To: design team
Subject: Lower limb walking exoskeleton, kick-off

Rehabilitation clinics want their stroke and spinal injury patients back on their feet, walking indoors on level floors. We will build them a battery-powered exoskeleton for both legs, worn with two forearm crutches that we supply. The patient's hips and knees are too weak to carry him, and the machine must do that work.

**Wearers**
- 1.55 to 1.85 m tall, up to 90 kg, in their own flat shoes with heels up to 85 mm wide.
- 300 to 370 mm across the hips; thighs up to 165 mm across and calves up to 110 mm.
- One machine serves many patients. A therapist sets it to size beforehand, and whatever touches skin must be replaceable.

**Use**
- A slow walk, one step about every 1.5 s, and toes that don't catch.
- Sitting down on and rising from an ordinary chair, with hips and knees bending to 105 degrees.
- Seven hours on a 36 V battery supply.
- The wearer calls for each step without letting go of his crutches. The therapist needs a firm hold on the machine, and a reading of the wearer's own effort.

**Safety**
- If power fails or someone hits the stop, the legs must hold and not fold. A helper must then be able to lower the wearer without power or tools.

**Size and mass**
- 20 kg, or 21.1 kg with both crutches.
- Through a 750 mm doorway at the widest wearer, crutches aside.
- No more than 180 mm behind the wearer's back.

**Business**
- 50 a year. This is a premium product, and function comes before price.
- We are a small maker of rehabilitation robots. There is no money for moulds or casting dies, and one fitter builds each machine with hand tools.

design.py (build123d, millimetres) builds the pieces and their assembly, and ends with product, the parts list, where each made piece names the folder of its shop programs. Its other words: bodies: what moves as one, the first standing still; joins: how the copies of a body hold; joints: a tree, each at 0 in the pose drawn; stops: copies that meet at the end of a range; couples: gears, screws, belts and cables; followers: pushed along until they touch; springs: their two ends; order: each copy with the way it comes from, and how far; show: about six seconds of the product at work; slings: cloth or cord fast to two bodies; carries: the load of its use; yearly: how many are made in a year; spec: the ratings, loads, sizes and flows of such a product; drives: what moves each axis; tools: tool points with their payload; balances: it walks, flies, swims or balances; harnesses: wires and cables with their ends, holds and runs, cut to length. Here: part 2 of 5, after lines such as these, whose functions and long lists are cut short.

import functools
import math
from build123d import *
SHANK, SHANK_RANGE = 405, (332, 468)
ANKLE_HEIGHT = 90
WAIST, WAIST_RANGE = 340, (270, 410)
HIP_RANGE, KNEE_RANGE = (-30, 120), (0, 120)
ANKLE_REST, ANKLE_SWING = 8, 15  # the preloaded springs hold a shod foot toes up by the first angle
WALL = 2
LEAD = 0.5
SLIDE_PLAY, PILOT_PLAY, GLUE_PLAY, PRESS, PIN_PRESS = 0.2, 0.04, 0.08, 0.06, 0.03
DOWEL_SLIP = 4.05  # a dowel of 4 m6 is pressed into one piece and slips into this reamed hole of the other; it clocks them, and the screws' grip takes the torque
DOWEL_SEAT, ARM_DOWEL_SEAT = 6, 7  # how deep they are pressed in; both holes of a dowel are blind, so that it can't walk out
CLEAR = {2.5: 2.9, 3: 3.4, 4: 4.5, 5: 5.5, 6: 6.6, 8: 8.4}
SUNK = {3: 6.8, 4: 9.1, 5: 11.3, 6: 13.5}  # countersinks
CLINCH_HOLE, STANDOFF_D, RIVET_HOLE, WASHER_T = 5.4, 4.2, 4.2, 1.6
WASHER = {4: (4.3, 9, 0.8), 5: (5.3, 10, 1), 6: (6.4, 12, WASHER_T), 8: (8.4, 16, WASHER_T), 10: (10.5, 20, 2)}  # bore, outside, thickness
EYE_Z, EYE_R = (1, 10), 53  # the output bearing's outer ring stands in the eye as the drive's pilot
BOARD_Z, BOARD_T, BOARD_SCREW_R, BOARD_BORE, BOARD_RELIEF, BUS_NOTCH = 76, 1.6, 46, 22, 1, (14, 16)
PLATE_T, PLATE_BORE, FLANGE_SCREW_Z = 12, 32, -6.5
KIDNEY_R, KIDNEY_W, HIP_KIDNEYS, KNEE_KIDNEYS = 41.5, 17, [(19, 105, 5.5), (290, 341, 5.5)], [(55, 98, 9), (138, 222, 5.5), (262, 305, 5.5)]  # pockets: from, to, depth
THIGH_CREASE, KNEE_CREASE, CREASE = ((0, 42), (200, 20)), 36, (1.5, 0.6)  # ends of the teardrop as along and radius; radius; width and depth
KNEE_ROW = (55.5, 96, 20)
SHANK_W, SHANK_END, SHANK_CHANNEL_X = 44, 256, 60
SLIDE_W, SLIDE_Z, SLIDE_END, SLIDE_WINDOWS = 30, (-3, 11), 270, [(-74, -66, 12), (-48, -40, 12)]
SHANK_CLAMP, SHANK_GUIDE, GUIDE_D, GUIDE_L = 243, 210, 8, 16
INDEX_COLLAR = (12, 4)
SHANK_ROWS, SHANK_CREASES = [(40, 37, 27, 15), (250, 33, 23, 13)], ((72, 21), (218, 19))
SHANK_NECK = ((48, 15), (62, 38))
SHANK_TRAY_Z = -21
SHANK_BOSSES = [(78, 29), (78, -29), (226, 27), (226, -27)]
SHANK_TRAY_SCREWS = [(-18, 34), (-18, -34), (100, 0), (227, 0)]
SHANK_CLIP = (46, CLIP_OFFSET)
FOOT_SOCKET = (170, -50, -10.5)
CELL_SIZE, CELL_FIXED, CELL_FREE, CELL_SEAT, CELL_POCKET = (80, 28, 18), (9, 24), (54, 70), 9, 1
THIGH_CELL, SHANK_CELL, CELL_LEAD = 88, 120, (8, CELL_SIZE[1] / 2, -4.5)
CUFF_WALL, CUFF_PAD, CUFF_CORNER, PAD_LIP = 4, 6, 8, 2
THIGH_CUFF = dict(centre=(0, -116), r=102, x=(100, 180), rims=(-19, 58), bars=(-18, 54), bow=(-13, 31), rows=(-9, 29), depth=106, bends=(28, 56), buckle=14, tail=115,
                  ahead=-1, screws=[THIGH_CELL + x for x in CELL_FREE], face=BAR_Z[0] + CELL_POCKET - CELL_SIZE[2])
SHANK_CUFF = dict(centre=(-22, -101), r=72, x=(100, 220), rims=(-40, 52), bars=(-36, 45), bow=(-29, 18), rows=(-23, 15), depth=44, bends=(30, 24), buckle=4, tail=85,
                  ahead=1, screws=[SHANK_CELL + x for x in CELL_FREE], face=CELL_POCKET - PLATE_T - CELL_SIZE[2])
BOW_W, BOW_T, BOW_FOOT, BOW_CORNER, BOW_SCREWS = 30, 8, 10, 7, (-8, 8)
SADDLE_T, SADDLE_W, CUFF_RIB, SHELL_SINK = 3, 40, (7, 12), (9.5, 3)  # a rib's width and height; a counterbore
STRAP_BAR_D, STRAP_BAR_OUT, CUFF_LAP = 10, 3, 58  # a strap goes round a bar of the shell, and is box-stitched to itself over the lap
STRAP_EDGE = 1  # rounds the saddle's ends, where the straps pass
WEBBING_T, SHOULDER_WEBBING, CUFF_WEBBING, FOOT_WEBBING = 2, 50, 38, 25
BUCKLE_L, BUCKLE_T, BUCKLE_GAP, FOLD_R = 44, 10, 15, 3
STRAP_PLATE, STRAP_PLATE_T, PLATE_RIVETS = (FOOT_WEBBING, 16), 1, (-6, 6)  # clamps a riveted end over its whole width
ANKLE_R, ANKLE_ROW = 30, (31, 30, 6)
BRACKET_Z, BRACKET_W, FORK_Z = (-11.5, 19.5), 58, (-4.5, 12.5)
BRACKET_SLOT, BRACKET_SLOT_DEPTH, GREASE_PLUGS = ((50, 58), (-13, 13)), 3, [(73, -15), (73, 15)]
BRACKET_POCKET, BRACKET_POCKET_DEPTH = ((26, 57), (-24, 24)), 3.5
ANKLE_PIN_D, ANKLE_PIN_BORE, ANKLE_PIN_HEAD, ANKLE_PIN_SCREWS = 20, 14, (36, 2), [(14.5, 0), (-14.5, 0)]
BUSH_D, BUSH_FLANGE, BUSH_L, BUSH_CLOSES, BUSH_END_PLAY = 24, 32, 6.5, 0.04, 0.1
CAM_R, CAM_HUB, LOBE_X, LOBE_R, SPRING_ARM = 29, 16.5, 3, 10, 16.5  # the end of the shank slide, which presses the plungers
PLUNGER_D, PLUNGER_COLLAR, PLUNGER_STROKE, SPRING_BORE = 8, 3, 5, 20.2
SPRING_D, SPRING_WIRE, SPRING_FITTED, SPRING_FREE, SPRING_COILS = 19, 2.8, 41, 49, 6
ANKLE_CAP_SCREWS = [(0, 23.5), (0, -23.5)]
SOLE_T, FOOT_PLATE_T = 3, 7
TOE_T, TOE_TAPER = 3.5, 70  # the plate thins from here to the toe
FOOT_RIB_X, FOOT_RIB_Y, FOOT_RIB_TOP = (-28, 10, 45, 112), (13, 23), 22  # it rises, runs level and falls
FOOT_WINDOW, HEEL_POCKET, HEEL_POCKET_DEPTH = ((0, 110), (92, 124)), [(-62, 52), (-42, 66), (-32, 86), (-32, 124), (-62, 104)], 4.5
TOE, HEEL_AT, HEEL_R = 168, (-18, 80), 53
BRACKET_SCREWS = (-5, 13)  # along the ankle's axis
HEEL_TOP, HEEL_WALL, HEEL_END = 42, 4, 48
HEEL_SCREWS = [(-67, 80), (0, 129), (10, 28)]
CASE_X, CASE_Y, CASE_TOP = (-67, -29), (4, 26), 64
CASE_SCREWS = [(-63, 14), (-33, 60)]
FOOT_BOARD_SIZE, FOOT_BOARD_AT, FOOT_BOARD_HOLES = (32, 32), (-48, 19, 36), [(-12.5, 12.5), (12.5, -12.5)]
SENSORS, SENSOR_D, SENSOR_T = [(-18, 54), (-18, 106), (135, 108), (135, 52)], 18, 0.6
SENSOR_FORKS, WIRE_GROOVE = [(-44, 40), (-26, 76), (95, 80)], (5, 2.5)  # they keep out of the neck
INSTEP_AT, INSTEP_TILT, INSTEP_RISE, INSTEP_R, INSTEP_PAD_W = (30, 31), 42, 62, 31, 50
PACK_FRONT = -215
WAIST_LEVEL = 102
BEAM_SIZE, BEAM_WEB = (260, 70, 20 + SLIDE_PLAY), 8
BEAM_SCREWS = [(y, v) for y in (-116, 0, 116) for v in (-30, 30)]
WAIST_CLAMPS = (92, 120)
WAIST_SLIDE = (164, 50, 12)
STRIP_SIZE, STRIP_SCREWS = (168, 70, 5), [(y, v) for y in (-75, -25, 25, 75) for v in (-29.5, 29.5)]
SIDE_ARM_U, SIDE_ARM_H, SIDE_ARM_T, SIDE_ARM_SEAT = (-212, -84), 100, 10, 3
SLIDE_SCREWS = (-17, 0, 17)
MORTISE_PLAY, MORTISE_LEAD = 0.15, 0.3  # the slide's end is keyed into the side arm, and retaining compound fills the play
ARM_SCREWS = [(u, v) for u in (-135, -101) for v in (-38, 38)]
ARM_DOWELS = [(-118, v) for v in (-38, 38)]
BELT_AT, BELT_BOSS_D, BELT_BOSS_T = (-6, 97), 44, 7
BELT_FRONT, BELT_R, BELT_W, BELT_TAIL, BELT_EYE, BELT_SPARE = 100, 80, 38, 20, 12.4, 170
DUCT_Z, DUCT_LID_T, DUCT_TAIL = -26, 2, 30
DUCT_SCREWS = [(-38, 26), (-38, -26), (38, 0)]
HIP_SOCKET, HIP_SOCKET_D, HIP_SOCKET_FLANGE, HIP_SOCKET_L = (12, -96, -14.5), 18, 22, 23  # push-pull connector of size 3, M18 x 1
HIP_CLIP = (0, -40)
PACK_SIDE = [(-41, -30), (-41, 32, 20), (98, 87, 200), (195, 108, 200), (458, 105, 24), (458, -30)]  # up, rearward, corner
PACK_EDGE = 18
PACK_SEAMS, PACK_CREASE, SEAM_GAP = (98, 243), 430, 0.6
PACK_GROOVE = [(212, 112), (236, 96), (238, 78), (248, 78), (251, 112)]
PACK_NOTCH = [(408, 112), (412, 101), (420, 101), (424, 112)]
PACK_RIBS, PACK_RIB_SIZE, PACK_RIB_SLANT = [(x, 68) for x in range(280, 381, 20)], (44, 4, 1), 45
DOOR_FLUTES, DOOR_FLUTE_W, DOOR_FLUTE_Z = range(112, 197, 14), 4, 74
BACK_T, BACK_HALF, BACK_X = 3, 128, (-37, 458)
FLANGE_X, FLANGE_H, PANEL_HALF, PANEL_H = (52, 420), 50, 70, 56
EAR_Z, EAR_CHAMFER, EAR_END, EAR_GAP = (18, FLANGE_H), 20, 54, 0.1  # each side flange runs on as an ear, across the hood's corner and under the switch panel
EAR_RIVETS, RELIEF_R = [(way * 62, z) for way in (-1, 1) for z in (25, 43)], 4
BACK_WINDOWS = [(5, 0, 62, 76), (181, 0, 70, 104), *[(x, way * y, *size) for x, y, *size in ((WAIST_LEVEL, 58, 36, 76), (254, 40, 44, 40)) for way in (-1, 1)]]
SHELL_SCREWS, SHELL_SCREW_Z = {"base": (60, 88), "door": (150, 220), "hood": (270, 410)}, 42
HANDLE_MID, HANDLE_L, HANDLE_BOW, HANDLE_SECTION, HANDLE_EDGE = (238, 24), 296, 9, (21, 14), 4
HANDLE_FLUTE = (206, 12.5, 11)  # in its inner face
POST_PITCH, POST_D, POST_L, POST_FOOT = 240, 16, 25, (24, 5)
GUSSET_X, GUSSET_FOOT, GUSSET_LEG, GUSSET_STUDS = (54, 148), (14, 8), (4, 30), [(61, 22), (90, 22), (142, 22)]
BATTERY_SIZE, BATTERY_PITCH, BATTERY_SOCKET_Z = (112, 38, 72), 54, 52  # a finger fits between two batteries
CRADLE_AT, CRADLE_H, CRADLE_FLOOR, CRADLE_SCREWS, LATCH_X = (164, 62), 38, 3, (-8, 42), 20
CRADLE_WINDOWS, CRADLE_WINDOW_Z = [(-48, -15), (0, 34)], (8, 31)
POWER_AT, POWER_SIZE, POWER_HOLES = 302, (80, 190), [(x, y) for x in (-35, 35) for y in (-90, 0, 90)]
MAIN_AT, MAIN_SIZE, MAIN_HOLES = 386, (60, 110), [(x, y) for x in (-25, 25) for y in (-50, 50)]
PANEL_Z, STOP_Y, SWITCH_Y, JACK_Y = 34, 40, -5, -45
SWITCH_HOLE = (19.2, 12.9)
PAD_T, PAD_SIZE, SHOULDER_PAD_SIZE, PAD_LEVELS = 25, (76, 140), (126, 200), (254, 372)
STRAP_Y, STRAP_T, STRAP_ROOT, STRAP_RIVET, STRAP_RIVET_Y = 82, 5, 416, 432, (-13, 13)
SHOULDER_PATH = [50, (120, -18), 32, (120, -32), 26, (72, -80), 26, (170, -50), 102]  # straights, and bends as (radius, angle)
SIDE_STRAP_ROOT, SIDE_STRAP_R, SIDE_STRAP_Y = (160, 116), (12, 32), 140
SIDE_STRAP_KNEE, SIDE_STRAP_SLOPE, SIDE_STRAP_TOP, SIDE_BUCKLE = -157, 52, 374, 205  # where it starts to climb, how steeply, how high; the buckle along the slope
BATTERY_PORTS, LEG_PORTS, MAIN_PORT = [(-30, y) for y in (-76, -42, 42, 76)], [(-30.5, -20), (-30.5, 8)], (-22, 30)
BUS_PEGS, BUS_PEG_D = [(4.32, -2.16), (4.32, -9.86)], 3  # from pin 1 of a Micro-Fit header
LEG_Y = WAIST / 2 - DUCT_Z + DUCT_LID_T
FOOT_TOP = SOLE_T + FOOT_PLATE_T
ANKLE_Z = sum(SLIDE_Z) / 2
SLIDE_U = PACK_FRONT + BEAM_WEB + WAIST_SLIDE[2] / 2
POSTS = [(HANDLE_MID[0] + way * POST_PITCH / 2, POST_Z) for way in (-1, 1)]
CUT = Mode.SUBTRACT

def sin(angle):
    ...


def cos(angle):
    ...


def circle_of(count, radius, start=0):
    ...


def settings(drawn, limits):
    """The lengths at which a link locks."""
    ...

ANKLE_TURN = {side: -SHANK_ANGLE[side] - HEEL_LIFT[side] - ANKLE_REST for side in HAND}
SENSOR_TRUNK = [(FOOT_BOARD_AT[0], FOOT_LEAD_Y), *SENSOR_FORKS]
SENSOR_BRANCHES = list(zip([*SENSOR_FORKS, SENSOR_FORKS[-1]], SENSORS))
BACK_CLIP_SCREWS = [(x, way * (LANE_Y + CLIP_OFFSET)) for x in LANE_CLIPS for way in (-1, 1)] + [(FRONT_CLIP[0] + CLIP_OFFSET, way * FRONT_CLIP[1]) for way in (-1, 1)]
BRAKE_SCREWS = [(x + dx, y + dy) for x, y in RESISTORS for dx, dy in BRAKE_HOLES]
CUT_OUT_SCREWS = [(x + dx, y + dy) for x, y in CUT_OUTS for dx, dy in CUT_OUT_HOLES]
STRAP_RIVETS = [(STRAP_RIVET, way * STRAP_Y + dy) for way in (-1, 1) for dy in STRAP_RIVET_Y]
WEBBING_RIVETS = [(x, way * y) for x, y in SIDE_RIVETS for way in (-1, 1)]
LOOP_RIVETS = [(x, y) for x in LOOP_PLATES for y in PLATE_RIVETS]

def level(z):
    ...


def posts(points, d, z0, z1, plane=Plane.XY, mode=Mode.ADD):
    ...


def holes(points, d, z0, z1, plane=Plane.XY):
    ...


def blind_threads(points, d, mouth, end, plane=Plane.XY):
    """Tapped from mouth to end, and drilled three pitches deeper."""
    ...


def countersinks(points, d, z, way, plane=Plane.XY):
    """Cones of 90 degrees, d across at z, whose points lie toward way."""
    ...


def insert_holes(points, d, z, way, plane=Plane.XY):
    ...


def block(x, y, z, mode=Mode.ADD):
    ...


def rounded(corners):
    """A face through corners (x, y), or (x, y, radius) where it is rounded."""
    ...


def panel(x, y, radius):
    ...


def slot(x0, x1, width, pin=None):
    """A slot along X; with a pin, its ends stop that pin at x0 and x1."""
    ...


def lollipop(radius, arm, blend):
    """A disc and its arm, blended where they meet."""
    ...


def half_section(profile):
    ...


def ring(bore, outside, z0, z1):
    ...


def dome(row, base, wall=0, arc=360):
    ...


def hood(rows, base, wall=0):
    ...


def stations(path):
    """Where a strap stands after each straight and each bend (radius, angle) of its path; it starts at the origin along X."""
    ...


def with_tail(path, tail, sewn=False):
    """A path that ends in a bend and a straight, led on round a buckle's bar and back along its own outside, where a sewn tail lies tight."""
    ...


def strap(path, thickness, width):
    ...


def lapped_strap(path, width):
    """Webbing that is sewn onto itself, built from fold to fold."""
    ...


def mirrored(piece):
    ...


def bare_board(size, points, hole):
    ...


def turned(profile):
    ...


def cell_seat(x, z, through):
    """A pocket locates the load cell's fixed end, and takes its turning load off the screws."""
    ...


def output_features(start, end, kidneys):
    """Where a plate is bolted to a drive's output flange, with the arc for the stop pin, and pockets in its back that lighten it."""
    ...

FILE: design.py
@functools.cache
def make_right_shank_link():
    with BuildPart() as part:
        with BuildSketch(level(-PLATE_T)):
            add(lollipop(EYE_R, panel((0, SHANK_END), (-SHANK_W / 2, SHANK_W / 2), 4), 10))
        extrude(amount=PLATE_T)
        with BuildSketch(level(SLIDE_Z[0])):
            add(panel((SHANK_CHANNEL_X, SHANK_END + 20), (-SLIDE_W / 2, SLIDE_W / 2), 7))
        extrude(amount=PLATE_T, mode=CUT)
        output_features(180 + KNEE_RANGE[0], 180 + KNEE_RANGE[1], KNEE_KIDNEYS)
        holes([(SHANK_CLAMP, 0)], 8, -PLATE_T, 0)
        holes([(SHANK_GUIDE, 0)], 6, -PLATE_T, 0)
        cell_seat(SHANK_CELL, -PLATE_T, 0)
        holes([*SHANK_TRAY_SCREWS, SHANK_CLIP], 3, -PLATE_T, 0)
    return part.part


def make_left_shank_link():
    return mirrored(make_right_shank_link())


def ankle_cam():
    """Two lobes press the plungers; at the ends of the swing the flat beside a lobe lands on the floor of the fork."""
    tip, corner = LOBE_X + LOBE_R, SPRING_ARM + LOBE_R * math.tan(math.radians(ANKLE_SWING / 2))
    edge = [(tip, corner, LOBE_R), (tip - CAM_R * sin(ANKLE_SWING), corner + CAM_R * cos(ANKLE_SWING)), (-2 * CAM_R, 2 * CAM_R)]
    with BuildSketch() as face:
        add(rounded(edge + [(x, -y, *r) for x, y, *r in edge[::-1]]))
        Circle(CAM_R, mode=Mode.INTERSECT)
    return lollipop(CAM_HUB, face.sketch, 4)


def make_shank_slide():
    """Its origin is the ankle; the left one is turned over. The clamp screw's collar stands in one of the scallops of its slot."""
    half = (SLIDE_W - SLIDE_PLAY) / 2
    with BuildPart() as part:
        with BuildSketch(level(SLIDE_Z[0])) as plan:
            add(Rot(0, 0, ANKLE_REST) * ankle_cam())
            add(panel((-SLIDE_END, 0), (-half, half), 7))
            fillet([v for v in plan.vertices() if abs(abs(v.Y) - half) < 0.001 and -CAM_R < v.X < -half], 12)
            add(slot(SHANK_CLAMP - SHANK_RANGE[0], SHANK_GUIDE - SHANK_RANGE[1], GUIDE_D + 0.2, GUIDE_D), mode=CUT)
            with Locations(*[(SHANK_CLAMP - length, 0) for length in settings(SHANK, SHANK_RANGE)]):
                Circle(INDEX_COLLAR[0] / 2, mode=CUT)
            add([slot(*window) for window in SLIDE_WINDOWS], mode=CUT)
        extrude(amount=SLIDE_Z[1] - SLIDE_Z[0])
        holes([(0, 0)], BUSH_D, *SLIDE_Z)
        for z, way in zip(SLIDE_Z, (1, -1)):
            countersinks([(0, 0)], BUSH_D + 2 * LEAD, z, way)
    return part.part


INDEX_COLLAR_PROFILE = [(8 + GLUE_PLAY, -INDEX_COLLAR[1]), (INDEX_COLLAR[0] - SLIDE_PLAY, -INDEX_COLLAR[1], LEAD), (INDEX_COLLAR[0] - SLIDE_PLAY, 0), (8 + GLUE_PLAY, 0, LEAD)]


def make_index_collar():
    return turned(INDEX_COLLAR_PROFILE)


def shank_plan():
    """The outline of the shank's covers, necked so that the knee can fold."""
    (x0, half0, *_), (x1, half1, *_) = SHANK_ROWS
    neck, (shoulder, _) = SHANK_NECK
    edge = [(x0, neck[1]), neck, (shoulder, half0 + (half1 - half0) * (shoulder - x0) / (x1 - x0), 14), (x1, half1, 8)]
    return rounded(edge + [(x, -y, *r) for x, y, *r in edge[::-1]])


def shank_body(wall):
    with BuildPart() as part:
        add(hood([(x, half + 0.3, top, corner) for x, half, top, corner in SHANK_ROWS], -wall, wall))
        with BuildSketch(level(-WALL)):
            add(shank_plan())
            if wall:
                offset(amount=-wall)
            Circle(KNEE_ROW[0] + 1.5 + wall, mode=CUT)
        extrude(amount=40, mode=Mode.INTERSECT)
        if wall:
            holes(SHANK_BOSSES, 12, -WALL, 40)
    return part.part


def make_shank_cover():
    with BuildPart() as creases:
        with BuildSketch(level(SLIDE_Z[1])):
            SlotCenterPoint(sum(map(Vector, SHANK_CREASES), Vector()) / 2, SHANK_CREASES[0], CREASE[0])
            mirror(about=Plane.XZ)
        extrude(amount=SHANK_ROWS[0][2])
        add(shank_body(CREASE[1]), mode=CUT)
    with BuildPart() as part:
        add(shank_body(0))
        add(creases.part, mode=CUT)
        add(shank_body(WALL), mode=CUT)
        block((SHANK_CLAMP - 8, SHANK_END), (-SLIDE_W / 2 - 1, SLIDE_W / 2 + 1), (0, SLIDE_Z[1] + 1), CUT)
        with BuildSketch():
            add(panel((SHANK_CLAMP - 19, SHANK_END + 20), (-15, 15), 11))
        extrude(amount=40, mode=CUT)
        insert_holes(SHANK_BOSSES, 3, 0, 1)
    return part.part


@functools.cache
def make_right_shank_tray():
    x, y, z = FOOT_SOCKET
    with BuildSketch() as plan:
        add(shank_plan())
        Circle(KNEE_ROW[0])
        add(panel((0, 70), (-31, 31), 1))
        add(panel((x - 13, x + 13), (y, 0), 6))
    with BuildPart() as part:
        extrude(plan.sketch, SHANK_TRAY_Z)
        chamfer(part.edges().group_by(Axis.Z)[0], 1.5)
        with BuildSketch():
            add(plan.sketch)
            offset(amount=-WALL)
        extrude(amount=SHANK_TRAY_Z + WALL, mode=CUT)
        posts(SHANK_BOSSES, 9.5, SHANK_TRAY_Z + 2, 0)
        posts(SHANK_TRAY_SCREWS, 10, SHANK_TRAY_Z, -PLATE_T)
        with BuildSketch():
            add(panel((x - 13, x + 13), (y, 0), 6))
            split(bisect_by=Plane.XZ.offset(SHANK_ROWS[1][1]))
        extrude(amount=-WALL)
        holes([(x, z)], 8.2, -y, -y - WALL, Plane.XZ)
        block((SHANK_CLAMP - 8, SHANK_END), (-SHANK_W / 2 - 0.3, SHANK_W / 2 + 0.3), (-PLATE_T - 0.3, 0), CUT)
        block((SHANK_CELL - 1, SHANK_CELL + CELL_SIZE[0] + 1), (-CELL_SIZE[1] / 2 - 1, CELL_SIZE[1] / 2 + 1), (SHANK_TRAY_Z, 0), CUT)
        holes(SHANK_BOSSES + SHANK_TRAY_SCREWS, CLEAR[3], SHANK_TRAY_Z, 0)
        holes(SHANK_BOSSES, 6.5, SHANK_TRAY_Z, -3)
        holes(SHANK_TRAY_SCREWS, 6.5, SHANK_TRAY_Z, -PLATE_T - WALL)
    return part.part


def make_left_shank_tray():
    return mirrored(make_right_shank_tray())


# ======== Cuffs

def bow_frame(cuff, hand=1, x=None):
    """Z along the limb; X toward the side that the bow wraps, and Y toward the link. It stands at x, or at the bow."""
    way, (y, z) = hand * cuff["ahead"], cuff["centre"]
    return Plane((x or sum(cuff["screws"]) / 2, hand * y, z), x_dir=(0, way, 0), z_dir=(way, 0, 0)).location


def round_cuff(angle, radius, way):
    """The start of a strap that runs round a cuff, toward the link with way 1 and away from it with -1."""
    return Rot(0, 0, angle) * Pos(radius, 0) * Rot(0, 0, 90 * way)


def arc_angle(length, radius):
    return math.degrees(length / radius)


def outward(angle, radius):
    return Rot(0, 0, angle) * Pos(radius, 0) * Rot(0, 90, 0)


def bow_seat(cuff):
    """The middle of the load cell's face, in the bow's X and Y."""
    return -cuff["ahead"] * cuff["centre"][0], cuff["face"] - cuff["centre"][1]


BOW_HOLES = [x - sum(CELL_FREE) / 2 for x in CELL_FREE]


def bow_screws(cuff, radius):
    """Z points outward."""
    return [Pos(0, 0, z) * outward(angle, radius) for angle in cuff["rows"] for z in BOW_SCREWS]


def cuff_bow(cuff):
    """Carries the drive's whole force from the load cell past the outer strap's bar and round the shell's saddle."""
    (x, top), r, (tip, leaves) = bow_seat(cuff), cuff["r"] + SADDLE_T, cuff["bow"]
    heel, low = x - CELL_SIZE[1] / 2, top - BOW_FOOT
    inner, outer = [[*circle_of(1, radius, leaves), ((radius - y * sin(leaves)) / cos(leaves), y, BOW_CORNER)] for radius, y in ((r, low), (r + BOW_T, top))]
    with BuildPart() as part:
        with BuildSketch():
            Circle(r + BOW_T)
            Circle(r, mode=CUT)
            add(rounded([(0, 0), *circle_of(1, 3 * r, tip), *circle_of(1, 3 * r, leaves)]), mode=Mode.INTERSECT)
            add(rounded([*inner, (heel, low, 2), (heel, top), *outer[::-1]]))
        extrude(amount=BOW_W / 2, both=True)
        holes([(x, z) for z in BOW_HOLES], CLEAR[5], -top, -low, Plane.XZ)
        countersinks([(x, z) for z in BOW_HOLES], SUNK[5], -low, -1, Plane.XZ)
        for place in bow_screws(cuff, r):
            holes([(0, 0)], 4, -1, BOW_T + 1, Plane(place))
    return part.part


def make_thigh_bow():
    return cuff_bow(THIGH_CUFF)


def make_shank_bow():
    return cuff_bow(SHANK_CUFF)


def strap_bar(cuff, way):
    """The middle of the inner bar (way -1) or the outer one; X runs on round the shell to its rim."""
    return round_cuff(cuff["bars"][way > 0], cuff["r"] + STRAP_BAR_OUT, way)


def cuff_shell(cuff):
    """Two ribs carry a bar for a strap at each rim; between them a saddle lies on the bow, with two screws beside each bar."""
    r, (x0, x1), (inner, outer), (first, last) = cuff["r"], cuff["x"], cuff["rims"], cuff["bars"]
    with BuildLine() as hoop:
        CenterArc((0, 0), r + STRAP_BAR_OUT, first, last - first)
    with BuildPart() as part:
        with BuildSketch(Plane.XZ.rotated((0, 0, inner))):
            with Locations((r - CUFF_WALL / 2, cuff["ahead"] * (x0 + x1 - sum(cuff["screws"])) / 2)):
                Rectangle(CUFF_WALL, x1 - x0)
        revolve(axis=Axis.Z, revolution_arc=outer - inner)
        fillet(part.edges().sort_by(SortBy.LENGTH)[:4], CUFF_CORNER)
        with BuildSketch(Plane.XZ.rotated((0, 0, first))):
            with Locations((r, 0)):
                Rectangle(2 * SADDLE_T, SADDLE_W)
        revolve(axis=Axis.Z, revolution_arc=last - first)
        with BuildSketch(level(SADDLE_W / 2), level(-SADDLE_W / 2 - CUFF_RIB[0])):
            SlotArc(hoop.edge(), CUFF_RIB[1])
        extrude(amount=CUFF_RIB[0])
        for bar in (strap_bar(cuff, way) for way in (-1, 1)):
            extrude(bar * slot(0, SADDLE_W, STRAP_BAR_D + 3 * WEBBING_T), SADDLE_W / 2, both=True, mode=CUT)
            fillet([e for e in part.edges(Select.LAST).filter_by(Axis.Z) if abs(e.length - SADDLE_W) < 0.001], STRAP_EDGE)
            posts([(0, 0)], STRAP_BAR_D, -SADDLE_W / 2, SADDLE_W / 2, Plane(bar))
        for place in bow_screws(cuff, r - CUFF_WALL):
            holes([(0, 0)], CLEAR[4], -1, CUFF_WALL + SADDLE_T + 1, Plane(place))
            holes([(0, 0)], SHELL_SINK[0], -1, SHELL_SINK[1], Plane(place))
    with BuildPart() as placed:
        add(bow_frame(cuff) * part.part)
    return placed.part


@functools.cache
def make_right_thigh_cuff():
    """Lies behind the thigh."""
    return cuff_shell(THIGH_CUFF)


def make_left_thigh_cuff():
    return mirrored(make_right_thigh_cuff())


@functools.cache
def make_right_shank_cuff():
    """Lies in front of the shin."""
    return cuff_shell(SHANK_CUFF)


def make_left_shank_cuff():
    return mirrored(make_right_shank_cuff())


def cuff_pad_path(cuff):
    """The pad stands over all the shell's rims."""
    r = cuff["r"] - CUFF_WALL - CUFF_PAD / 2
    return [(r, cuff["rims"][1] - cuff["rims"][0] + 2 * arc_angle(PAD_LIP, r))]


def cuff_pad_width(cuff):
    return cuff["x"][1] - cuff["x"][0] + 2 * PAD_LIP


def sewn_eye(cuff, way):
    """From a strap's cut end along its lap, and round the shell's bar until it lies over the lap again."""
    turn, radius = 90 - abs(cuff["bars"][way > 0]), (STRAP_BAR_D + WEBBING_T) / 2
    slant = (radius - WEBBING_T - FOLD_R + (radius + FOLD_R) * cos(turn)) / sin(turn)
    return [CUFF_LAP, (FOLD_R, -way * turn), slant, (radius, way * (180 + turn))]


def eye_end(cuff, way):
    return Pos(strap_bar(cuff, way).position) * Pos(0, way * (STRAP_BAR_D + WEBBING_T) / 2) * Rot(0, 0, 180)


def cuff_strap_start(cuff, way):
    return eye_end(cuff, way) * stations(sewn_eye(cuff, way))[-1].inverse()


def to_cuff_buckle(cuff, way):
    """Round the shell's bar, along the limb's side and round it."""
    radius, (x, y, _) = cuff["bends"][way > 0], eye_end(cuff, way).position
    return [*sewn_eye(cuff, way), x + cuff["depth"] - radius, (radius, 90 * way), way * (y - cuff["buckle"]) - radius - BUCKLE_GAP]


def cuff_strap_path(cuff, way):
    """The inner strap is sewn round the buckle's fixed bar, and the outer one is pulled through its ladder lock."""
    return with_tail(to_cuff_buckle(cuff, way), cuff["tail"] if way > 0 else CUFF_LAP, sewn=way < 0)


def cuff_strap(cuff, way):
    return lapped_strap(cuff_strap_path(cuff, way), CUFF_WEBBING)


def make_thigh_pad():
    return strap(cuff_pad_path(THIGH_CUFF), CUFF_PAD, cuff_pad_width(THIGH_CUFF))


def make_shin_pad():
    return strap(cuff_pad_path(SHANK_CUFF), CUFF_PAD, cuff_pad_width(SHANK_CUFF))


def make_thigh_strap():
    return cuff_strap(THIGH_CUFF, 1)


def make_thigh_buckle_strap():
    return cuff_strap(THIGH_CUFF, -1)


def make_calf_strap():
    return cuff_strap(SHANK_CUFF, 1)


def make_calf_buckle_strap():
    return cuff_strap(SHANK_CUFF, -1)


def pierced(band, path, across=(0,), d=RIVET_HOLE):
    """A strap with holes where that path along it ends."""
    with BuildPart() as part:
        add(band)
        with Locations(*[stations(path)[-1] * Pos(0, 0, z) * Rot(90, 0, 0) for z in across]):
            Cylinder(d / 2, 2 * STRAP_T, mode=CUT)
    return part.part


# ======== Ankle and foot

ANKLE_PIN_TOP = BRACKET_Z[1] + ANKLE_PIN_HEAD[1]
ANKLE_PIN_PROFILE = [(ANKLE_PIN_BORE, BRACKET_Z[0]), (ANKLE_PIN_D - PILOT_PLAY / 2, BRACKET_Z[0], LEAD), (ANKLE_PIN_D - PILOT_PLAY / 2, BRACKET_Z[1]),
                     (ANKLE_PIN_HEAD[0], BRACKET_Z[1]), (ANKLE_PIN_HEAD[0], ANKLE_PIN_TOP, 0.3), (ANKLE_PIN_BORE, ANKLE_PIN_TOP)]
BUSH_BORE, BUSH_Z = ANKLE_PIN_D + BUSH_CLOSES, (FORK_Z[0] + BUSH_END_PLAY, SLIDE_Z[0] + BUSH_L)
BUSH_PROFILE = [(BUSH_BORE, BUSH_Z[0], 0.3), (BUSH_FLANGE, BUSH_Z[0]), (BUSH_FLANGE, SLIDE_Z[0]), (BUSH_D + PRESS, SLIDE_Z[0]), (BUSH_D + PRESS, BUSH_Z[1], LEAD), (BUSH_BORE, BUSH_Z[1], LEAD)]
BRACKET_THREAD = 17
BRACKET_FOOT = ANKLE_HEIGHT - FOOT_TOP
FORK_FLOOR = round(LOBE_R + LOBE_X * cos(ANKLE_SWING) + SPRING_ARM * sin(ANKLE_SWING), 2)
SPRING_SEAT = BRACKET_FOOT - WASHER[10][2]
PLUNGER_SEAT = SPRING_SEAT - SPRING_FITTED - PLUNGER_COLLAR
PLUNGER_ENDS, PLUNGER_STEM = (LOBE_X + LOBE_R, BRACKET_FOOT - PLUNGER_STROKE), PLUNGER_D - PILOT_PLAY
PLUNGER_PROFILE = [(0, PLUNGER_ENDS[0]), (PLUNGER_STEM, PLUNGER_ENDS[0], LEAD), (PLUNGER_STEM, PLUNGER_SEAT), (SPRING_D, PLUNGER_SEAT, 0.3), (SPRING_D, PLUNGER_SEAT + PLUNGER_COLLAR),
                   (PLUNGER_STEM, PLUNGER_SEAT + PLUNGER_COLLAR), (PLUNGER_STEM, PLUNGER_ENDS[1], LEAD), (0, PLUNGER_ENDS[1])]


def make_ankle_pin():
    """Lies in both cheeks of the fork; two screws through its flange keep it in and keep it from turning."""
    with BuildPart() as part:
        revolve(half_section(ANKLE_PIN_PROFILE), Axis.Z)
        holes(ANKLE_PIN_SCREWS, CLEAR[3], BRACKET_Z[1], ANKLE_PIN_TOP)
    return part.part


def make_ankle_bush():
    return turned(BUSH_PROFILE)


def make_ankle_plunger():
    """Its collar rests on the end of the bore, so that each spring keeps its preload to itself."""
    return turned(PLUNGER_PROFILE)


def make_ankle_bracket():
    """A fork, with a bore for a spring on each side; the foot plate closes the bores, and two screws the holes for greasing them."""
    half, bores = BRACKET_W / 2, [(way * SPRING_ARM, ANKLE_Z) for way in (-1, 1)]
    with BuildPart() as part:
        with BuildSketch(level(BRACKET_Z[0])):
            add(lollipop(ANKLE_R, rounded([(0, -half), (BRACKET_FOOT, -half), (BRACKET_FOOT, half), (0, half)]), 20))
        extrude(amount=BRACKET_Z[1] - BRACKET_Z[0])
        block((-ANKLE_R, FORK_FLOOR), (-ANKLE_R, ANKLE_R), FORK_Z, CUT)
        extrude(level(BRACKET_Z[0]) * panel(*BRACKET_POCKET, 7), BRACKET_POCKET_DEPTH, mode=CUT)
        extrude(level(BRACKET_Z[1]) * panel(*BRACKET_SLOT, 3.5), -BRACKET_SLOT_DEPTH, mode=CUT)
        holes(GREASE_PLUGS, 5, ANKLE_Z, BRACKET_Z[1])
        holes([(0, 0)], ANKLE_PIN_D, *BRACKET_Z)
        countersinks([(0, 0)], ANKLE_PIN_D + 2 * LEAD, BRACKET_Z[1], -1)
        holes(ANKLE_PIN_SCREWS + ANKLE_CAP_SCREWS, 3, FORK_Z[1], BRACKET_Z[1])
        holes(bores, PLUNGER_D, FORK_FLOOR, BRACKET_FOOT, Plane.YZ)
        holes(bores, PLUNGER_D + 2, PLUNGER_SEAT - 1, BRACKET_FOOT, Plane.YZ)  # clears the fillet under the plunger's collar
        holes(bores, SPRING_BORE, PLUNGER_SEAT, BRACKET_FOOT, Plane.YZ)
        blind_threads([(0, z) for z in BRACKET_SCREWS], 6, BRACKET_FOOT, BRACKET_FOOT - BRACKET_THREAD, Plane.YZ)
    return part.part


def make_ankle_cap():
    base = BRACKET_Z[1]
    with BuildPart() as room:
        add(dome(ANKLE_ROW, base - 1, WALL))
        for screw in ANKLE_CAP_SCREWS:
            block((-5, 5), (0.8 * screw[1], 2 * screw[1]), (base, ANKLE_ROW[1]), CUT)
    with BuildPart() as part:
        add(dome(ANKLE_ROW, base))
        add(room.part, mode=CUT)
        holes(ANKLE_CAP_SCREWS, CLEAR[3], base, ANKLE_ROW[1])
        holes(ANKLE_CAP_SCREWS, 6.5, base + WALL, ANKLE_ROW[1])
    return part.part


def plunger_lift(side, way):
    """How far a plunger is pressed in; way is 1 for the one ahead of the ankle, and -1 for the one behind it."""
    turn = way * ANKLE_TURN[side]
    return max(0, round(SPRING_ARM * sin(turn) + LOBE_X * (cos(turn) - 1), 2))


def make_ankle_spring():
    return ring(SPRING_D - 2 * SPRING_WIRE, SPRING_D, 0, SPRING_FITTED)

def foot_outline():
    (x, y), r, ledge, outside = HEEL_AT, HEEL_R + 2, BRACKET_W / 2 + 4, -BRACKET_Z[1] - 3
    neck = [(ledge, outside, 8), (2 * ledge, FOOT_RIB_Y[0], 30), (FOOT_RIB_X[-1] + 6, FOOT_RIB_Y[0], 20), (FOOT_RIB_X[-1] + 25, y - r, 15)]
    return rounded([(x - r, 2, 10), (-ledge, 2, 7), (-ledge, outside, 5), *neck, (TOE, y - r, 25), (TOE, y + r, 25), (x - r, y + r, r - 1)])


def foot_top(x):
    return FOOT_TOP - (FOOT_PLATE_T - TOE_T) * max(0, x - TOE_TAPER) / (TOE - TOE_TAPER)


TOE_SLOPE = [(x, foot_top(x)) for x in (TOE_TAPER, TOE)]
FOOT_RIB = [(x, FOOT_RIB_TOP if x in FOOT_RIB_X[1:3] else foot_top(x)) for x in FOOT_RIB_X]


def make_sole():
    with BuildPart() as part:
        extrude(foot_outline(), SOLE_T)
        holes(BRACKET_HOLES, 14, 0, SOLE_T)  # the foot's screws come out through these
        holes(HEEL_SCREWS, 7.5, 0, SOLE_T)
    return part.part


BRACKET_HOLES = [(0, -z) for z in BRACKET_SCREWS]


@functools.cache
def make_right_foot_plate():
    """A rib beside the boot carries the forefoot's load back to the bracket. Four force sensors lie in the underside, and their wires in grooves that lead to the heel case."""
    with BuildPart() as part:
        with BuildSketch(level(SOLE_T)):
            add(foot_outline())
            add(panel(*FOOT_WINDOW, 12), mode=CUT)
        extrude(amount=FOOT_PLATE_T)
        extrude(Plane.XZ * rounded([*TOE_SLOPE, (TOE, FOOT_TOP)]), TOE, both=True, mode=CUT)
        with BuildSketch(Plane.XZ.offset(-FOOT_RIB_Y[1])):
            add(rounded([*FOOT_RIB, (FOOT_RIB_X[-1], SOLE_T), (FOOT_RIB_X[0], SOLE_T)]))
        extrude(amount=FOOT_RIB_Y[1] - FOOT_RIB_Y[0])
        extrude(level(SOLE_T) * rounded([(*corner, 7) for corner in HEEL_POCKET]), HEEL_POCKET_DEPTH, mode=CUT)
        with BuildSketch(level(SOLE_T)):
            for a, b in [*zip(SENSOR_TRUNK, SENSOR_FORKS), *[(fork, sensor_rim(fork, at, 2)) for fork, at in SENSOR_BRANCHES]]:
                SlotCenterPoint((Vector(a) + Vector(b)) / 2, b, WIRE_GROOVE[0])
        extrude(amount=WIRE_GROOVE[1], mode=CUT)
        holes(SENSORS, SENSOR_D + 1, SOLE_T, SOLE_T + SENSOR_T - 0.1)
        holes(SENSOR_TRUNK[:1], 12, SOLE_T, FOOT_TOP)
        holes(BRACKET_HOLES, CLEAR[6], SOLE_T, FOOT_TOP)
        countersinks(BRACKET_HOLES, SUNK[6], SOLE_T, 1)
        holes(HEEL_SCREWS, CLEAR[3], SOLE_T, FOOT_TOP)
        countersinks(HEEL_SCREWS, SUNK[3], SOLE_T, 1)
    return part.part


def sensor_rim(fork, at, beyond=0):
    """Where a force sensor's leads leave it."""
    point = Vector(at) + (Vector(fork) - Vector(at)).normalized() * (SENSOR_D / 2 + beyond)
    return point.X, point.Y


def make_left_foot_plate():
    return mirrored(make_right_foot_plate())


def heel_cup(hand):
    """A band round the boot's heel, with the case for the foot board at its outer corner."""
    (x, y), (x0, x1) = HEEL_AT, CASE_X
    board_screws = [(FOOT_BOARD_AT[0] + hand * dx, FOOT_BOARD_AT[2] + dz) for dx, dz in FOOT_BOARD_HOLES]
    with BuildPart() as part:
        with BuildSketch(level(FOOT_TOP)):
            add(Pos(0, y) * slot(x, TOE, 2 * HEEL_R))
            add(rounded([(x0 + 8, CASE_Y[1] - 1), (x1, CASE_Y[1] - 1), (x1, y), (x0 + 8, y - 20)]))
            add(Pos(0, y) * slot(x, TOE, 2 * (HEEL_R - HEEL_WALL)), mode=CUT)
            split(bisect_by=Plane.YZ.offset(HEEL_END), keep=Keep.BOTTOM)
        extrude(amount=HEEL_TOP - FOOT_TOP)
        fillet(part.edges().filter_by(Axis.Y).group_by(Axis.X)[-1].group_by(Axis.Z)[-1], 10)
        for angle in (105, 132, 159, 201):
            window = Pos(x, y, FOOT_TOP + 11) * Rot(0, 0, angle) * (Plane.YZ * panel((-8, 8), (-6, 6), 3))
            extrude(window, HEEL_R + 1, mode=CUT)
        posts(HEEL_SCREWS, 9, FOOT_TOP, FOOT_TOP + 10)
        with BuildSketch(Plane.XZ.offset(-CASE_Y[1])):
            add(rounded([(x0, FOOT_TOP), (x1, FOOT_TOP), (x1, CASE_TOP, 4), (x0, CASE_TOP, 10)]))
        extrude(amount=CASE_Y[1] - CASE_Y[0])
        with BuildSketch(Plane.XZ.offset(WALL - CASE_Y[1])):
            add(rounded([(x0 + WALL, FOOT_TOP), (x1 - WALL, FOOT_TOP), (x1 - WALL, CASE_TOP - WALL), (x0 + WALL, CASE_TOP - WALL, 7.5)]))
            with Locations(*CASE_SCREWS):
                Rectangle(6, 8, mode=CUT)
        extrude(amount=CASE_Y[1], mode=CUT)
        posts(board_screws, 5, -CASE_Y[1], -FOOT_BOARD_AT[1], Plane.XZ)
        holes(board_screws, 1.7, 1 - CASE_Y[1], -FOOT_BOARD_AT[1], Plane.XZ)
        holes(CASE_SCREWS, 1.7, -CASE_Y[0] - 7, -CASE_Y[0], Plane.XZ)
        holes(SENSOR_TRUNK[:1], 7, CASE_TOP - WALL, CASE_TOP)
        holes([(INSTEP_AT[0] + across * cos(INSTEP_TILT), INSTEP_AT[1] - across * sin(INSTEP_TILT)) for across in PLATE_RIVETS], RIVET_HOLE, 0, -y - HEEL_R, Plane.XZ)
        insert_holes(HEEL_SCREWS, 3, FOOT_TOP, 1)
    return part.part


def make_right_heel_cup():
    return heel_cup(1)


def make_left_heel_cup():
    return mirrored(heel_cup(-1))


def make_heel_lid():
    with BuildPart() as part:
        extrude(rounded([(CASE_X[0], FOOT_TOP + 0.3, 1), (CASE_X[1], FOOT_TOP + 0.3, 1), (CASE_X[1], CASE_TOP, 4), (CASE_X[0], CASE_TOP, 10)]), DUCT_LID_T)
        holes(CASE_SCREWS, 2.5, 0, DUCT_LID_T)
    return part.part


INSTEP_TAIL, INSTEP_SPARE, INSTEP_HALF = 10, 90, HEEL_R + WEBBING_T / 2
INSTEP_PATH = [INSTEP_TAIL + INSTEP_RISE, (INSTEP_R, 90), INSTEP_HALF - INSTEP_R - BUCKLE_GAP]
INSTEP_PAD_R = INSTEP_R - (WEBBING_T + CUFF_PAD) / 2
INSTEP_PAD_PATH = [14, (INSTEP_PAD_R, 86)]


def make_instep_strap():
    return pierced(strap(with_tail(INSTEP_PATH, INSTEP_SPARE), WEBBING_T, FOOT_WEBBING), [INSTEP_TAIL], PLATE_RIVETS)


def make_instep_buckle_strap():
    return pierced(strap(INSTEP_PATH, WEBBING_T, FOOT_WEBBING), [INSTEP_TAIL], PLATE_RIVETS)


def make_strap_plate():
    with BuildPart() as part:
        with BuildSketch():
            RectangleRounded(*STRAP_PLATE, 3)
        extrude(amount=STRAP_PLATE_T)
        holes([(x, 0) for x in PLATE_RIVETS], RIVET_HOLE, 0, STRAP_PLATE_T)
    return part.part


def make_instep_pad():
    return strap(INSTEP_PAD_PATH, CUFF_PAD, INSTEP_PAD_W)


# ======== Pelvis

def on_hip(u, v, *radius):
    """A place (forward, up) in the coordinates of the hip plate."""
    return (-v, u, *radius)


HIP_PLATE_SCREWS = [on_hip(u, WAIST_LEVEL + v) for u, v in ARM_SCREWS]
HIP_PLATE_DOWELS = [on_hip(u, WAIST_LEVEL + v) for u, v in ARM_DOWELS]


@functools.cache
def make_right_hip_plate():
    low, high = WAIST_LEVEL - SIDE_ARM_H / 2, WAIST_LEVEL + SIDE_ARM_H / 2
    arm = [(-40, 10), (-68, low, 20), (-150, low, 12), (-150, high, 12), (-85, high, 40), (20, high - 30, 26), (20, 62, 30), (36, 20)]
    with BuildPart() as part:
        with BuildSketch(level(-PLATE_T)):
            add(lollipop(EYE_R, rounded([on_hip(*corner) for corner in arm]), 12))
        extrude(amount=PLATE_T)
        with BuildSketch(level(-PLATE_T)):
            pocket = [(-143, 74), (-86, 74), (-62, 58), (-32, 58), (-32, 128), (-70, 138), (-92, 130), (-143, 130)]
            add(rounded([on_hip(u, v, 8) for u, v in pocket]))
        extrude(amount=PLATE_T - 3, mode=CUT)
        output_features(*HIP_RANGE, HIP_KIDNEYS)
        holes(HIP_PLATE_SCREWS, 6, -PLATE_T, 0)
        holes(HIP_PLATE_DOWELS, 4, -ARM_DOWEL_SEAT, 0)
        holes([on_hip(*BELT_AT)], CLEAR[6], -PLATE_T, 0)
        holes([on_hip(*BELT_AT)], BELT_BOSS_D, -BELT_BOSS_T, 0)
        blind_threads([*DUCT_SCREWS, HIP_CLIP], 3, -PLATE_T, 7.5 - PLATE_T)
    return part.part


def make_left_hip_plate():
    return mirrored(make_right_hip_plate())


def make_side_arm():
    """X runs down from the waist's level, Y forward from the hip. Screws hold the slide in a mortise, whose flanks take the hip's torque."""
    front, half = SIDE_ARM_U[1], WAIST_SLIDE[1] / 2
    slide_screws = [(v, SLIDE_U) for v in SLIDE_SCREWS]
    with BuildPart() as part:
        extrude(panel((-SIDE_ARM_H / 2, SIDE_ARM_H / 2), SIDE_ARM_U, 14), SIDE_ARM_T)
        fillet(part.edges().group_by(Axis.Z)[-1], HANDLE_EDGE)
        with BuildSketch():
            with Locations((0, SLIDE_U)):
                add(slot(-half, half, WAIST_SLIDE[2] + MORTISE_PLAY))
        extrude(amount=SIDE_ARM_SEAT, mode=CUT)
        chamfer(part.edges(Select.LAST).group_by(Axis.Z)[0], MORTISE_LEAD)
        extrude(panel((-29, 29), (SLIDE_U + 20, front - 8), 8), SIDE_ARM_T - 3, mode=CUT)
        holes([(v, u) for u, v in ARM_SCREWS] + slide_screws, CLEAR[6], 0, SIDE_ARM_T)
        holes([(v, u) for u, v in ARM_DOWELS], DOWEL_SLIP, 0, 6.5)
        countersinks(slide_screws, SUNK[6], SIDE_ARM_T, -1)
    return part.part


SLIDE_THREAD = 15


def make_waist_slide():
    """X runs inward from the side arm."""
    (length, width, thick), end = WAIST_SLIDE, LEG_Y + SIDE_ARM_SEAT
    least, most = [(w - WAIST) / 2 for w in WAIST_RANGE]
    with BuildPart() as part:
        with BuildSketch():
            Rectangle(length, width - SLIDE_PLAY, align=(Align.MIN, Align.CENTER))
            add(slot(end + least - WAIST_CLAMPS[1], end + most - WAIST_CLAMPS[0], CLEAR[6], 6), mode=CUT)
        extrude(amount=thick)
        blind_threads([(y, thick / 2) for y in SLIDE_SCREWS], 6, 0, SLIDE_THREAD, Plane.YZ)
    return part.part


def make_pelvis_beam():
    length, _, depth = BEAM_SIZE
    with BuildPart() as part:
        with BuildSketch():
            RectangleRounded(*BEAM_SIZE[:2], 4)
            with Locations((-40, 0), (40, 0)):
                RectangleRounded(64, 30, 10, mode=CUT)
        extrude(amount=depth)
        block((-length, length), (-WAIST_SLIDE[1] / 2, WAIST_SLIDE[1] / 2), (BEAM_WEB, depth), CUT)
        holes([(way * x, 0) for x in WAIST_CLAMPS for way in (-1, 1)], 6, 0, BEAM_WEB)
        blind_threads(BEAM_SCREWS, 5, 0, 13)
        blind_threads(STRIP_SCREWS, 4, depth, depth - 8)
    return part.part


def make_waist_strip():
    """Closes the beam's channel, so that a slide whose screws are slack glides on nylon and can't cock."""
    with BuildPart() as part:
        with BuildSketch():
            RectangleRounded(*STRIP_SIZE[:2], 4)
        extrude(amount=STRIP_SIZE[2])
        holes(STRIP_SCREWS, CLEAR[4], 0, STRIP_SIZE[2])
        countersinks(STRIP_SCREWS, SUNK[4], STRIP_SIZE[2], -1)
    return part.part


BELT_BOSS_PROFILE = [(6, 0), (BELT_BOSS_D + PRESS, 0, LEAD), (BELT_BOSS_D + PRESS, BELT_BOSS_T, 1.5), (6, BELT_BOSS_T)]
BELT_Y = LEG_Y - PLATE_T - WEBBING_T / 2
BELT_PATH = [BELT_TAIL + BELT_FRONT - BELT_R - BELT_AT[0], (BELT_R, 90), BELT_Y - BELT_R - BUCKLE_GAP]


def make_belt_boss():
    """The nut of the screw that holds the belt. It lies flush in the hip plate, so that the thigh can't trap a finger against it."""
    return turned(BELT_BOSS_PROFILE)


def make_waist_belt():
    return pierced(strap(with_tail(BELT_PATH, BELT_SPARE), WEBBING_T, BELT_W), [BELT_TAIL], d=BELT_EYE)


def make_belt_buckle_strap():
    return pierced(strap(BELT_PATH, WEBBING_T, BELT_W), [BELT_TAIL], d=BELT_EYE)


BELT_PAD_PATH, BELT_PAD_W = [(BELT_R - (WEBBING_T + CUFF_PAD) / 2, 55), BELT_Y - BELT_R - BUCKLE_L / 2 - 2], 64


def make_belt_pad():
    return strap(BELT_PAD_PATH, CUFF_PAD, BELT_PAD_W)


def duct_outline():
    x, y, _ = HIP_SOCKET
    return lollipop(EYE_R, panel((x - DUCT_TAIL / 2, x + DUCT_TAIL / 2), (y, 0), 3), 6)


@functools.cache
def make_right_hip_duct():
    """Carries the leg's socket, and shelters its wires on their way into the hollow hip."""
    x, y, z = HIP_SOCKET
    with BuildPart() as part:
        with BuildSketch(level(DUCT_Z)):
            add(duct_outline())
        extrude(amount=-PLATE_T - DUCT_Z)
        with BuildSketch(level(-PLATE_T)):
            add(panel((x - DUCT_TAIL / 2, x + DUCT_TAIL / 2), (y, -EYE_R - 1), 3))
        extrude(amount=PLATE_T - 1)
        with BuildSketch(level(DUCT_Z)):
            add(duct_outline())
            offset(amount=-WALL)
            for screw in DUCT_SCREWS:
                SlotCenterPoint(Vector(screw) * 1.3, screw, 8, mode=CUT)
        extrude(amount=-PLATE_T - DUCT_Z, mode=CUT)
        block((x + 3 - DUCT_TAIL / 2, x - 3 + DUCT_TAIL / 2), (y + WALL, -EYE_R - 3), (-PLATE_T, -3), CUT)
        holes([(x, z)], HIP_SOCKET_D + 0.3, -y, -y - WALL, Plane.XZ)
        holes(DUCT_SCREWS, CLEAR[3], DUCT_Z, 0)
    return part.part


def make_left_hip_duct():
    return mirrored(make_right_hip_duct())


def make_hip_lid():
    with BuildPart() as part:
        extrude(duct_outline(), DUCT_LID_T)
        holes(DUCT_SCREWS, CLEAR[3], 0, DUCT_LID_T)
    return part.part


# ======== Pack

CRADLE_HOLES = [(CRADLE_AT[0] + x, way * CRADLE_AT[1]) for way in (-1, 1) for x in CRADLE_SCREWS]
STANDOFFS = [(POWER_AT + x, y) for x, y in POWER_HOLES] + [(MAIN_AT + x, y) for x, y in MAIN_HOLES]
BEAM_HOLES = [(WAIST_LEVEL + v, y) for y, v in BEAM_SCREWS]
SHELL_HOLES = [(x, SHELL_SCREW_Z) for pair in SHELL_SCREWS.values() for x in pair]
EAR_GRIP = 2 * BACK_T + EAR_GAP
EAR_CORNER, EAR_BEND = (BACK_X[1] - EAR_GRIP + BACK_T / 2, BACK_HALF - BACK_T / 2), (1.5 * BACK_T, -45)  # in the middle of the sheet
EAR_SETBACK = EAR_BEND[0] * math.tan(math.radians(-EAR_BEND[1] / 2))
EAR_PATH = [EAR_CORNER[0] - EAR_CHAMFER - EAR_SETBACK - FLANGE_X[1], EAR_BEND, math.sqrt(2) * EAR_CHAMFER - 2 * EAR_SETBACK, EAR_BEND,
            EAR_CORNER[1] - EAR_CHAMFER - EAR_SETBACK - EAR_END]


def flange_section(outside, height):
    """A flange that is bent up at an inner radius of one thickness."""
    root = outside - 2 * BACK_T - 1
    return rounded([(root, 0), (outside, 0, 2 * BACK_T), (outside, height), (outside - BACK_T, height), (outside - BACK_T, BACK_T, BACK_T), (root, BACK_T)])


def make_back_plate():
    """The pack's chassis: two side flanges take shells and handles, and the top one is the switch panel. Riveted ears join the three into a frame for the shoulders' load."""
    edge = 2 * BACK_T + 1
    ear = Pos(FLANGE_X[1], EAR_CORNER[1], sum(EAR_Z) / 2) * strap(EAR_PATH, BACK_T, EAR_Z[1] - EAR_Z[0])

    def past_flange_ends(by):
        return [(x, way * y, 0) for x, y in ((BACK_X[1] - edge, PANEL_HALF + by), (FLANGE_X[1] + by, BACK_HALF - edge)) for way in (-1, 1)]

    with BuildPart() as part:
        with BuildSketch() as blank:
            add(panel((BACK_X[0], BACK_X[1] - edge), (edge - BACK_HALF, BACK_HALF - edge), 12))
            for x, y, length, width in BACK_WINDOWS:
                with Locations((x, y)):
                    RectangleRounded(length, width, 10, mode=CUT)
            with Locations(*past_flange_ends(RELIEF_R)):
                Circle(RELIEF_R, mode=CUT)
            fillet([blank.vertices().sort_by_distance(lip)[0] for lip in past_flange_ends(2 * RELIEF_R)], RELIEF_R)
        extrude(amount=BACK_T)
        with BuildSketch(Plane.YZ.offset(FLANGE_X[0])):
            add(flange_section(BACK_HALF, FLANGE_H))
            mirror(about=Plane.YZ)
        extrude(amount=FLANGE_X[1] - FLANGE_X[0], dir=(1, 0, 0))
        with BuildSketch(Plane.XZ):
            add(flange_section(BACK_X[1], PANEL_H))
        extrude(amount=PANEL_HALF, both=True)
        add([ear, mirrored(ear)])
        fillet([part.edges().filter_by(Axis.Y).sort_by_distance((FLANGE_X[1], way * EAR_CORNER[1], EAR_Z[0]))[0] for way in (-1, 1)], RELIEF_R)
        holes(BEAM_HOLES, CLEAR[5], 0, BACK_T)
        holes(CRADLE_HOLES, CLEAR[4], 0, BACK_T)
        holes(STANDOFFS, STANDOFF_D, 0, BACK_T)
        holes(STRAP_RIVETS + WEBBING_RIVETS + LOOP_RIVETS, RIVET_HOLE, 0, BACK_T)
        holes(BACK_CLIP_SCREWS + BRAKE_SCREWS + CUT_OUT_SCREWS, CLEAR[3], 0, BACK_T)
        holes(SHELL_HOLES, CLINCH_HOLE, -BACK_HALF, BACK_HALF, Plane.XZ)
        holes(POSTS, CLEAR[5], -BACK_HALF, BACK_HALF, Plane.XZ)
        holes(GUSSET_STUDS, 5, -BACK_HALF, BACK_HALF, Plane.XZ)
        top = (BACK_X[1] - BACK_T, BACK_X[1])
        holes([(STOP_Y, PANEL_Z)], 16.2, *top, Plane.YZ)
        holes([(JACK_Y, PANEL_Z)], 8.2, *top, Plane.YZ)
        holes(EAR_RIVETS, RIVET_HOLE, EAR_CORNER[0] - BACK_T, BACK_X[1], Plane.YZ)
        with Locations((BACK_X[1], SWITCH_Y, PANEL_Z)):
            Box(2 * BACK_T, *SWITCH_HOLE, mode=CUT)
    return part.part


GUSSET_Y = BACK_HALF - BACK_T
GUSSET_HOLES = [*GUSSET_STUDS, POSTS[0]]


@functools.cache
def make_left_back_gusset():
    """Takes the hips' torque from the beam's screws straight into the back plate's side flange."""
    (wide, foot), (leg, high) = GUSSET_FOOT, GUSSET_LEG
    with BuildPart() as part:
        block(GUSSET_X, (GUSSET_Y - wide, GUSSET_Y), (BACK_T, BACK_T + foot))
        block(GUSSET_X, (GUSSET_Y - leg, GUSSET_Y), (BACK_T, high))
        block(GUSSET_X, (GUSSET_Y - BACK_T, GUSSET_Y), (BACK_T, 2 * BACK_T), CUT)  # clears the bend
        holes([(x, y) for x, y in BEAM_HOLES if y > 0], CLEAR[5], BACK_T, BACK_T + foot)
        holes(GUSSET_HOLES, CLEAR[5], -GUSSET_Y, leg - GUSSET_Y, Plane.XZ)
    return part.part


def make_right_back_gusset():
    return mirrored(make_left_back_gusset())


def pack_body(wall):
    with BuildPart() as part:
        with BuildSketch(Plane.XZ):
            add(rounded(PACK_SIDE))
            if wall:
                offset(amount=-wall)
        extrude(amount=BACK_HALF + WALL - wall, both=True)
        sides = part.faces().filter_by(Axis.Y).edges()
        fillet(sides.filter_by(lambda e: e.center().Z > -20), PACK_EDGE - wall)
        for groove in (PACK_GROOVE, PACK_NOTCH):
            with BuildSketch(Plane.XZ):
                add(rounded(groove))
                if wall:
                    offset(amount=wall)
            extrude(amount=2 * BACK_HALF, both=True, mode=CUT)
    return part.part


@functools.cache
def pack_shell():
    """The pack's skin, before it is parted into base, battery door and hood."""
    with BuildPart() as part:
        add(pack_body(0))
        block((PACK_CREASE - 1, PACK_CREASE + 1), (-200, 200), (-50, 200), CUT)
        for x in DOOR_FLUTES:
            block((x - DOOR_FLUTE_W / 2, x + DOOR_FLUTE_W / 2), (-200, 200), (DOOR_FLUTE_Z, 200), CUT)
        add(pack_body(0.8))
        with BuildSketch(Plane.XZ):
            with Locations(*PACK_RIBS):
                SlotOverall(*PACK_RIB_SIZE[:2], rotation=PACK_RIB_SLANT)
        extrude(amount=BACK_HALF + WALL + PACK_RIB_SIZE[2], both=True)
        add(pack_body(WALL), mode=CUT)
        split(bisect_by=Plane.XY)
        holes(SHELL_HOLES, CLEAR[4], -200, 200, Plane.XZ)
        with BuildSketch(Plane.XZ):
            for x, z in POSTS:
                SlotCenterPoint((x, 0), (x, z), POST_FOOT[0] + 1)
        extrude(amount=200, both=True, mode=CUT)
        block((BACK_X[1] - 10, BACK_X[1] + 1), (-PANEL_HALF - 0.5, PANEL_HALF + 0.5), (0, PANEL_H + 0.5), CUT)
    return part.part


def pack_part(x0, x1):
    with BuildPart() as part:
        add(pack_shell())
        block((x0 + SEAM_GAP / 2, x1 - SEAM_GAP / 2), (-200, 200), (-50, 200), Mode.INTERSECT)
    return part.part


def make_pack_base():
    return pack_part(BACK_X[0] - 20, PACK_SEAMS[0])


def make_battery_door():
    return pack_part(*PACK_SEAMS)


def make_pack_hood():
    return pack_part(PACK_SEAMS[1], BACK_X[1] + 20)


def make_handle():
    width, thick = HANDLE_SECTION
    with BuildLine() as bow:
        ThreePointArc((-HANDLE_L / 2, -HANDLE_BOW), (0, 0), (HANDLE_L / 2, -HANDLE_BOW))
    with BuildPart() as part:
        with BuildSketch():
            SlotArc(bow.edge(), width)
        extrude(amount=thick)
        fillet(part.faces().filter_by(Axis.Z).edges(), HANDLE_EDGE)
        with BuildSketch():
            SlotArc(bow.edge().trim(*[(1 + way * HANDLE_FLUTE[0] / HANDLE_L) / 2 for way in (-1, 1)]), HANDLE_FLUTE[1])
        extrude(amount=HANDLE_FLUTE[2], mode=CUT)
        blind_threads([(x - HANDLE_MID[0], z - HANDLE_MID[1]) for x, z in POSTS], 5, 0, 9)
    return part.part


POST_PROFILE = [(CLEAR[5], 0), (POST_FOOT[0], 0, LEAD), (*POST_FOOT, 2), (POST_D, POST_FOOT[1]), (POST_D, POST_L, 1.5), (CLEAR[5], POST_L)]


def make_handle_post():
    return turned(POST_PROFILE)


def make_battery_cradle():
    """Holds two batteries; a bar on the post between them keeps them in."""
    length, width, height = BATTERY_SIZE
    with BuildPart() as part:
        with BuildSketch():
            RectangleRounded(length + 1 + 2 * WALL, BATTERY_PITCH + width + 1 + 2 * WALL, 6)
        extrude(amount=CRADLE_H)
        with BuildSketch(Plane.XZ):
            add(rounded([(LATCH_X - 25, CRADLE_H), (LATCH_X + 25, CRADLE_H), (LATCH_X + 10, CRADLE_FLOOR + height), (LATCH_X - 10, CRADLE_FLOOR + height)]))
        extrude(amount=(BATTERY_PITCH - width - 1) / 2, both=True)
        with BuildSketch(level(CRADLE_FLOOR)):
            with GridLocations(0, BATTERY_PITCH, 1, 2):
                RectangleRounded(length + 1, width + 1, 4)
        extrude(amount=CRADLE_H, mode=CUT)
        with BuildSketch():
            with GridLocations(0, BATTERY_PITCH, 1, 2):
                RectangleRounded(length - 24, width - 14, 6)
        extrude(amount=CRADLE_FLOOR, mode=CUT)
        block((-length / 2 + 8, CRADLE_SCREWS[0] - 7), (-BATTERY_PITCH / 2, BATTERY_PITCH / 2), (CRADLE_FLOOR, CRADLE_H), CUT)  # room for a finger
        with BuildSketch(Plane.XZ):
            add([panel(x, CRADLE_WINDOW_Z, 6) for x in CRADLE_WINDOWS])
        extrude(amount=BATTERY_PITCH, both=True, mode=CUT)
        insert_holes([(x, 0) for x in CRADLE_SCREWS], 4, 0, 1)
        insert_holes([(LATCH_X, 0)], 4, CRADLE_FLOOR + height, -1)
    return part.part


def make_battery_bar():
    with BuildPart() as part:
        with BuildSketch():
            RectangleRounded(22, BATTERY_PITCH + 30, 8)
            Circle(CLEAR[4] / 2, mode=CUT)
        extrude(amount=BACK_T)
    return part.part


def make_power_board():
    with BuildPart() as part:
        add(bare_board(POWER_SIZE, POWER_HOLES, 3.2))
        holes([(x - dx, y - dy) for x, y in LEG_PORTS for dx, dy in BUS_PEGS], BUS_PEG_D, 0, BOARD_T)
    return part.part


def make_main_board():
    return bare_board(MAIN_SIZE, MAIN_HOLES, 3.2)


def make_foot_board():
    return bare_board(FOOT_BOARD_SIZE, FOOT_BOARD_HOLES, 2.4)


def foam_pad(size):
    with BuildPart() as part:
        with BuildSketch():
            RectangleRounded(*size, 22)
        extrude(amount=PAD_T)
    return part.part


def make_back_pad():
    return foam_pad(PAD_SIZE)


def make_shoulder_pad():
    return foam_pad(SHOULDER_PAD_SIZE)


def make_shoulder_strap():
    return pierced(strap(SHOULDER_PATH, STRAP_T, SHOULDER_WEBBING), [STRAP_RIVET - STRAP_ROOT], STRAP_RIVET_Y)


CHEST = PACK_FRONT + STRAP_T - stations(SHOULDER_PATH)[-1].position.Y
SIDE_STRAP_TAIL = 12
# The side straps and the chest straps have X forward and Z up from the hip. The slope has X up the strap, Y inward and Z across it.
SLOPE = Pos(SIDE_STRAP_KNEE, -SIDE_STRAP_Y, SIDE_STRAP_ROOT[0]) * Rot(0, -SIDE_STRAP_SLOPE, 0)
SIDE_FOLD, SIDE_SEAM = SIDE_BUCKLE - BUCKLE_GAP, SIDE_BUCKLE + BUCKLE_GAP
SIDE_STRAP_START = Pos(PACK_FRONT + WEBBING_T / 2, SIDE_STRAP_TAIL - SIDE_STRAP_ROOT[1]) * Rot(0, 0, -90)
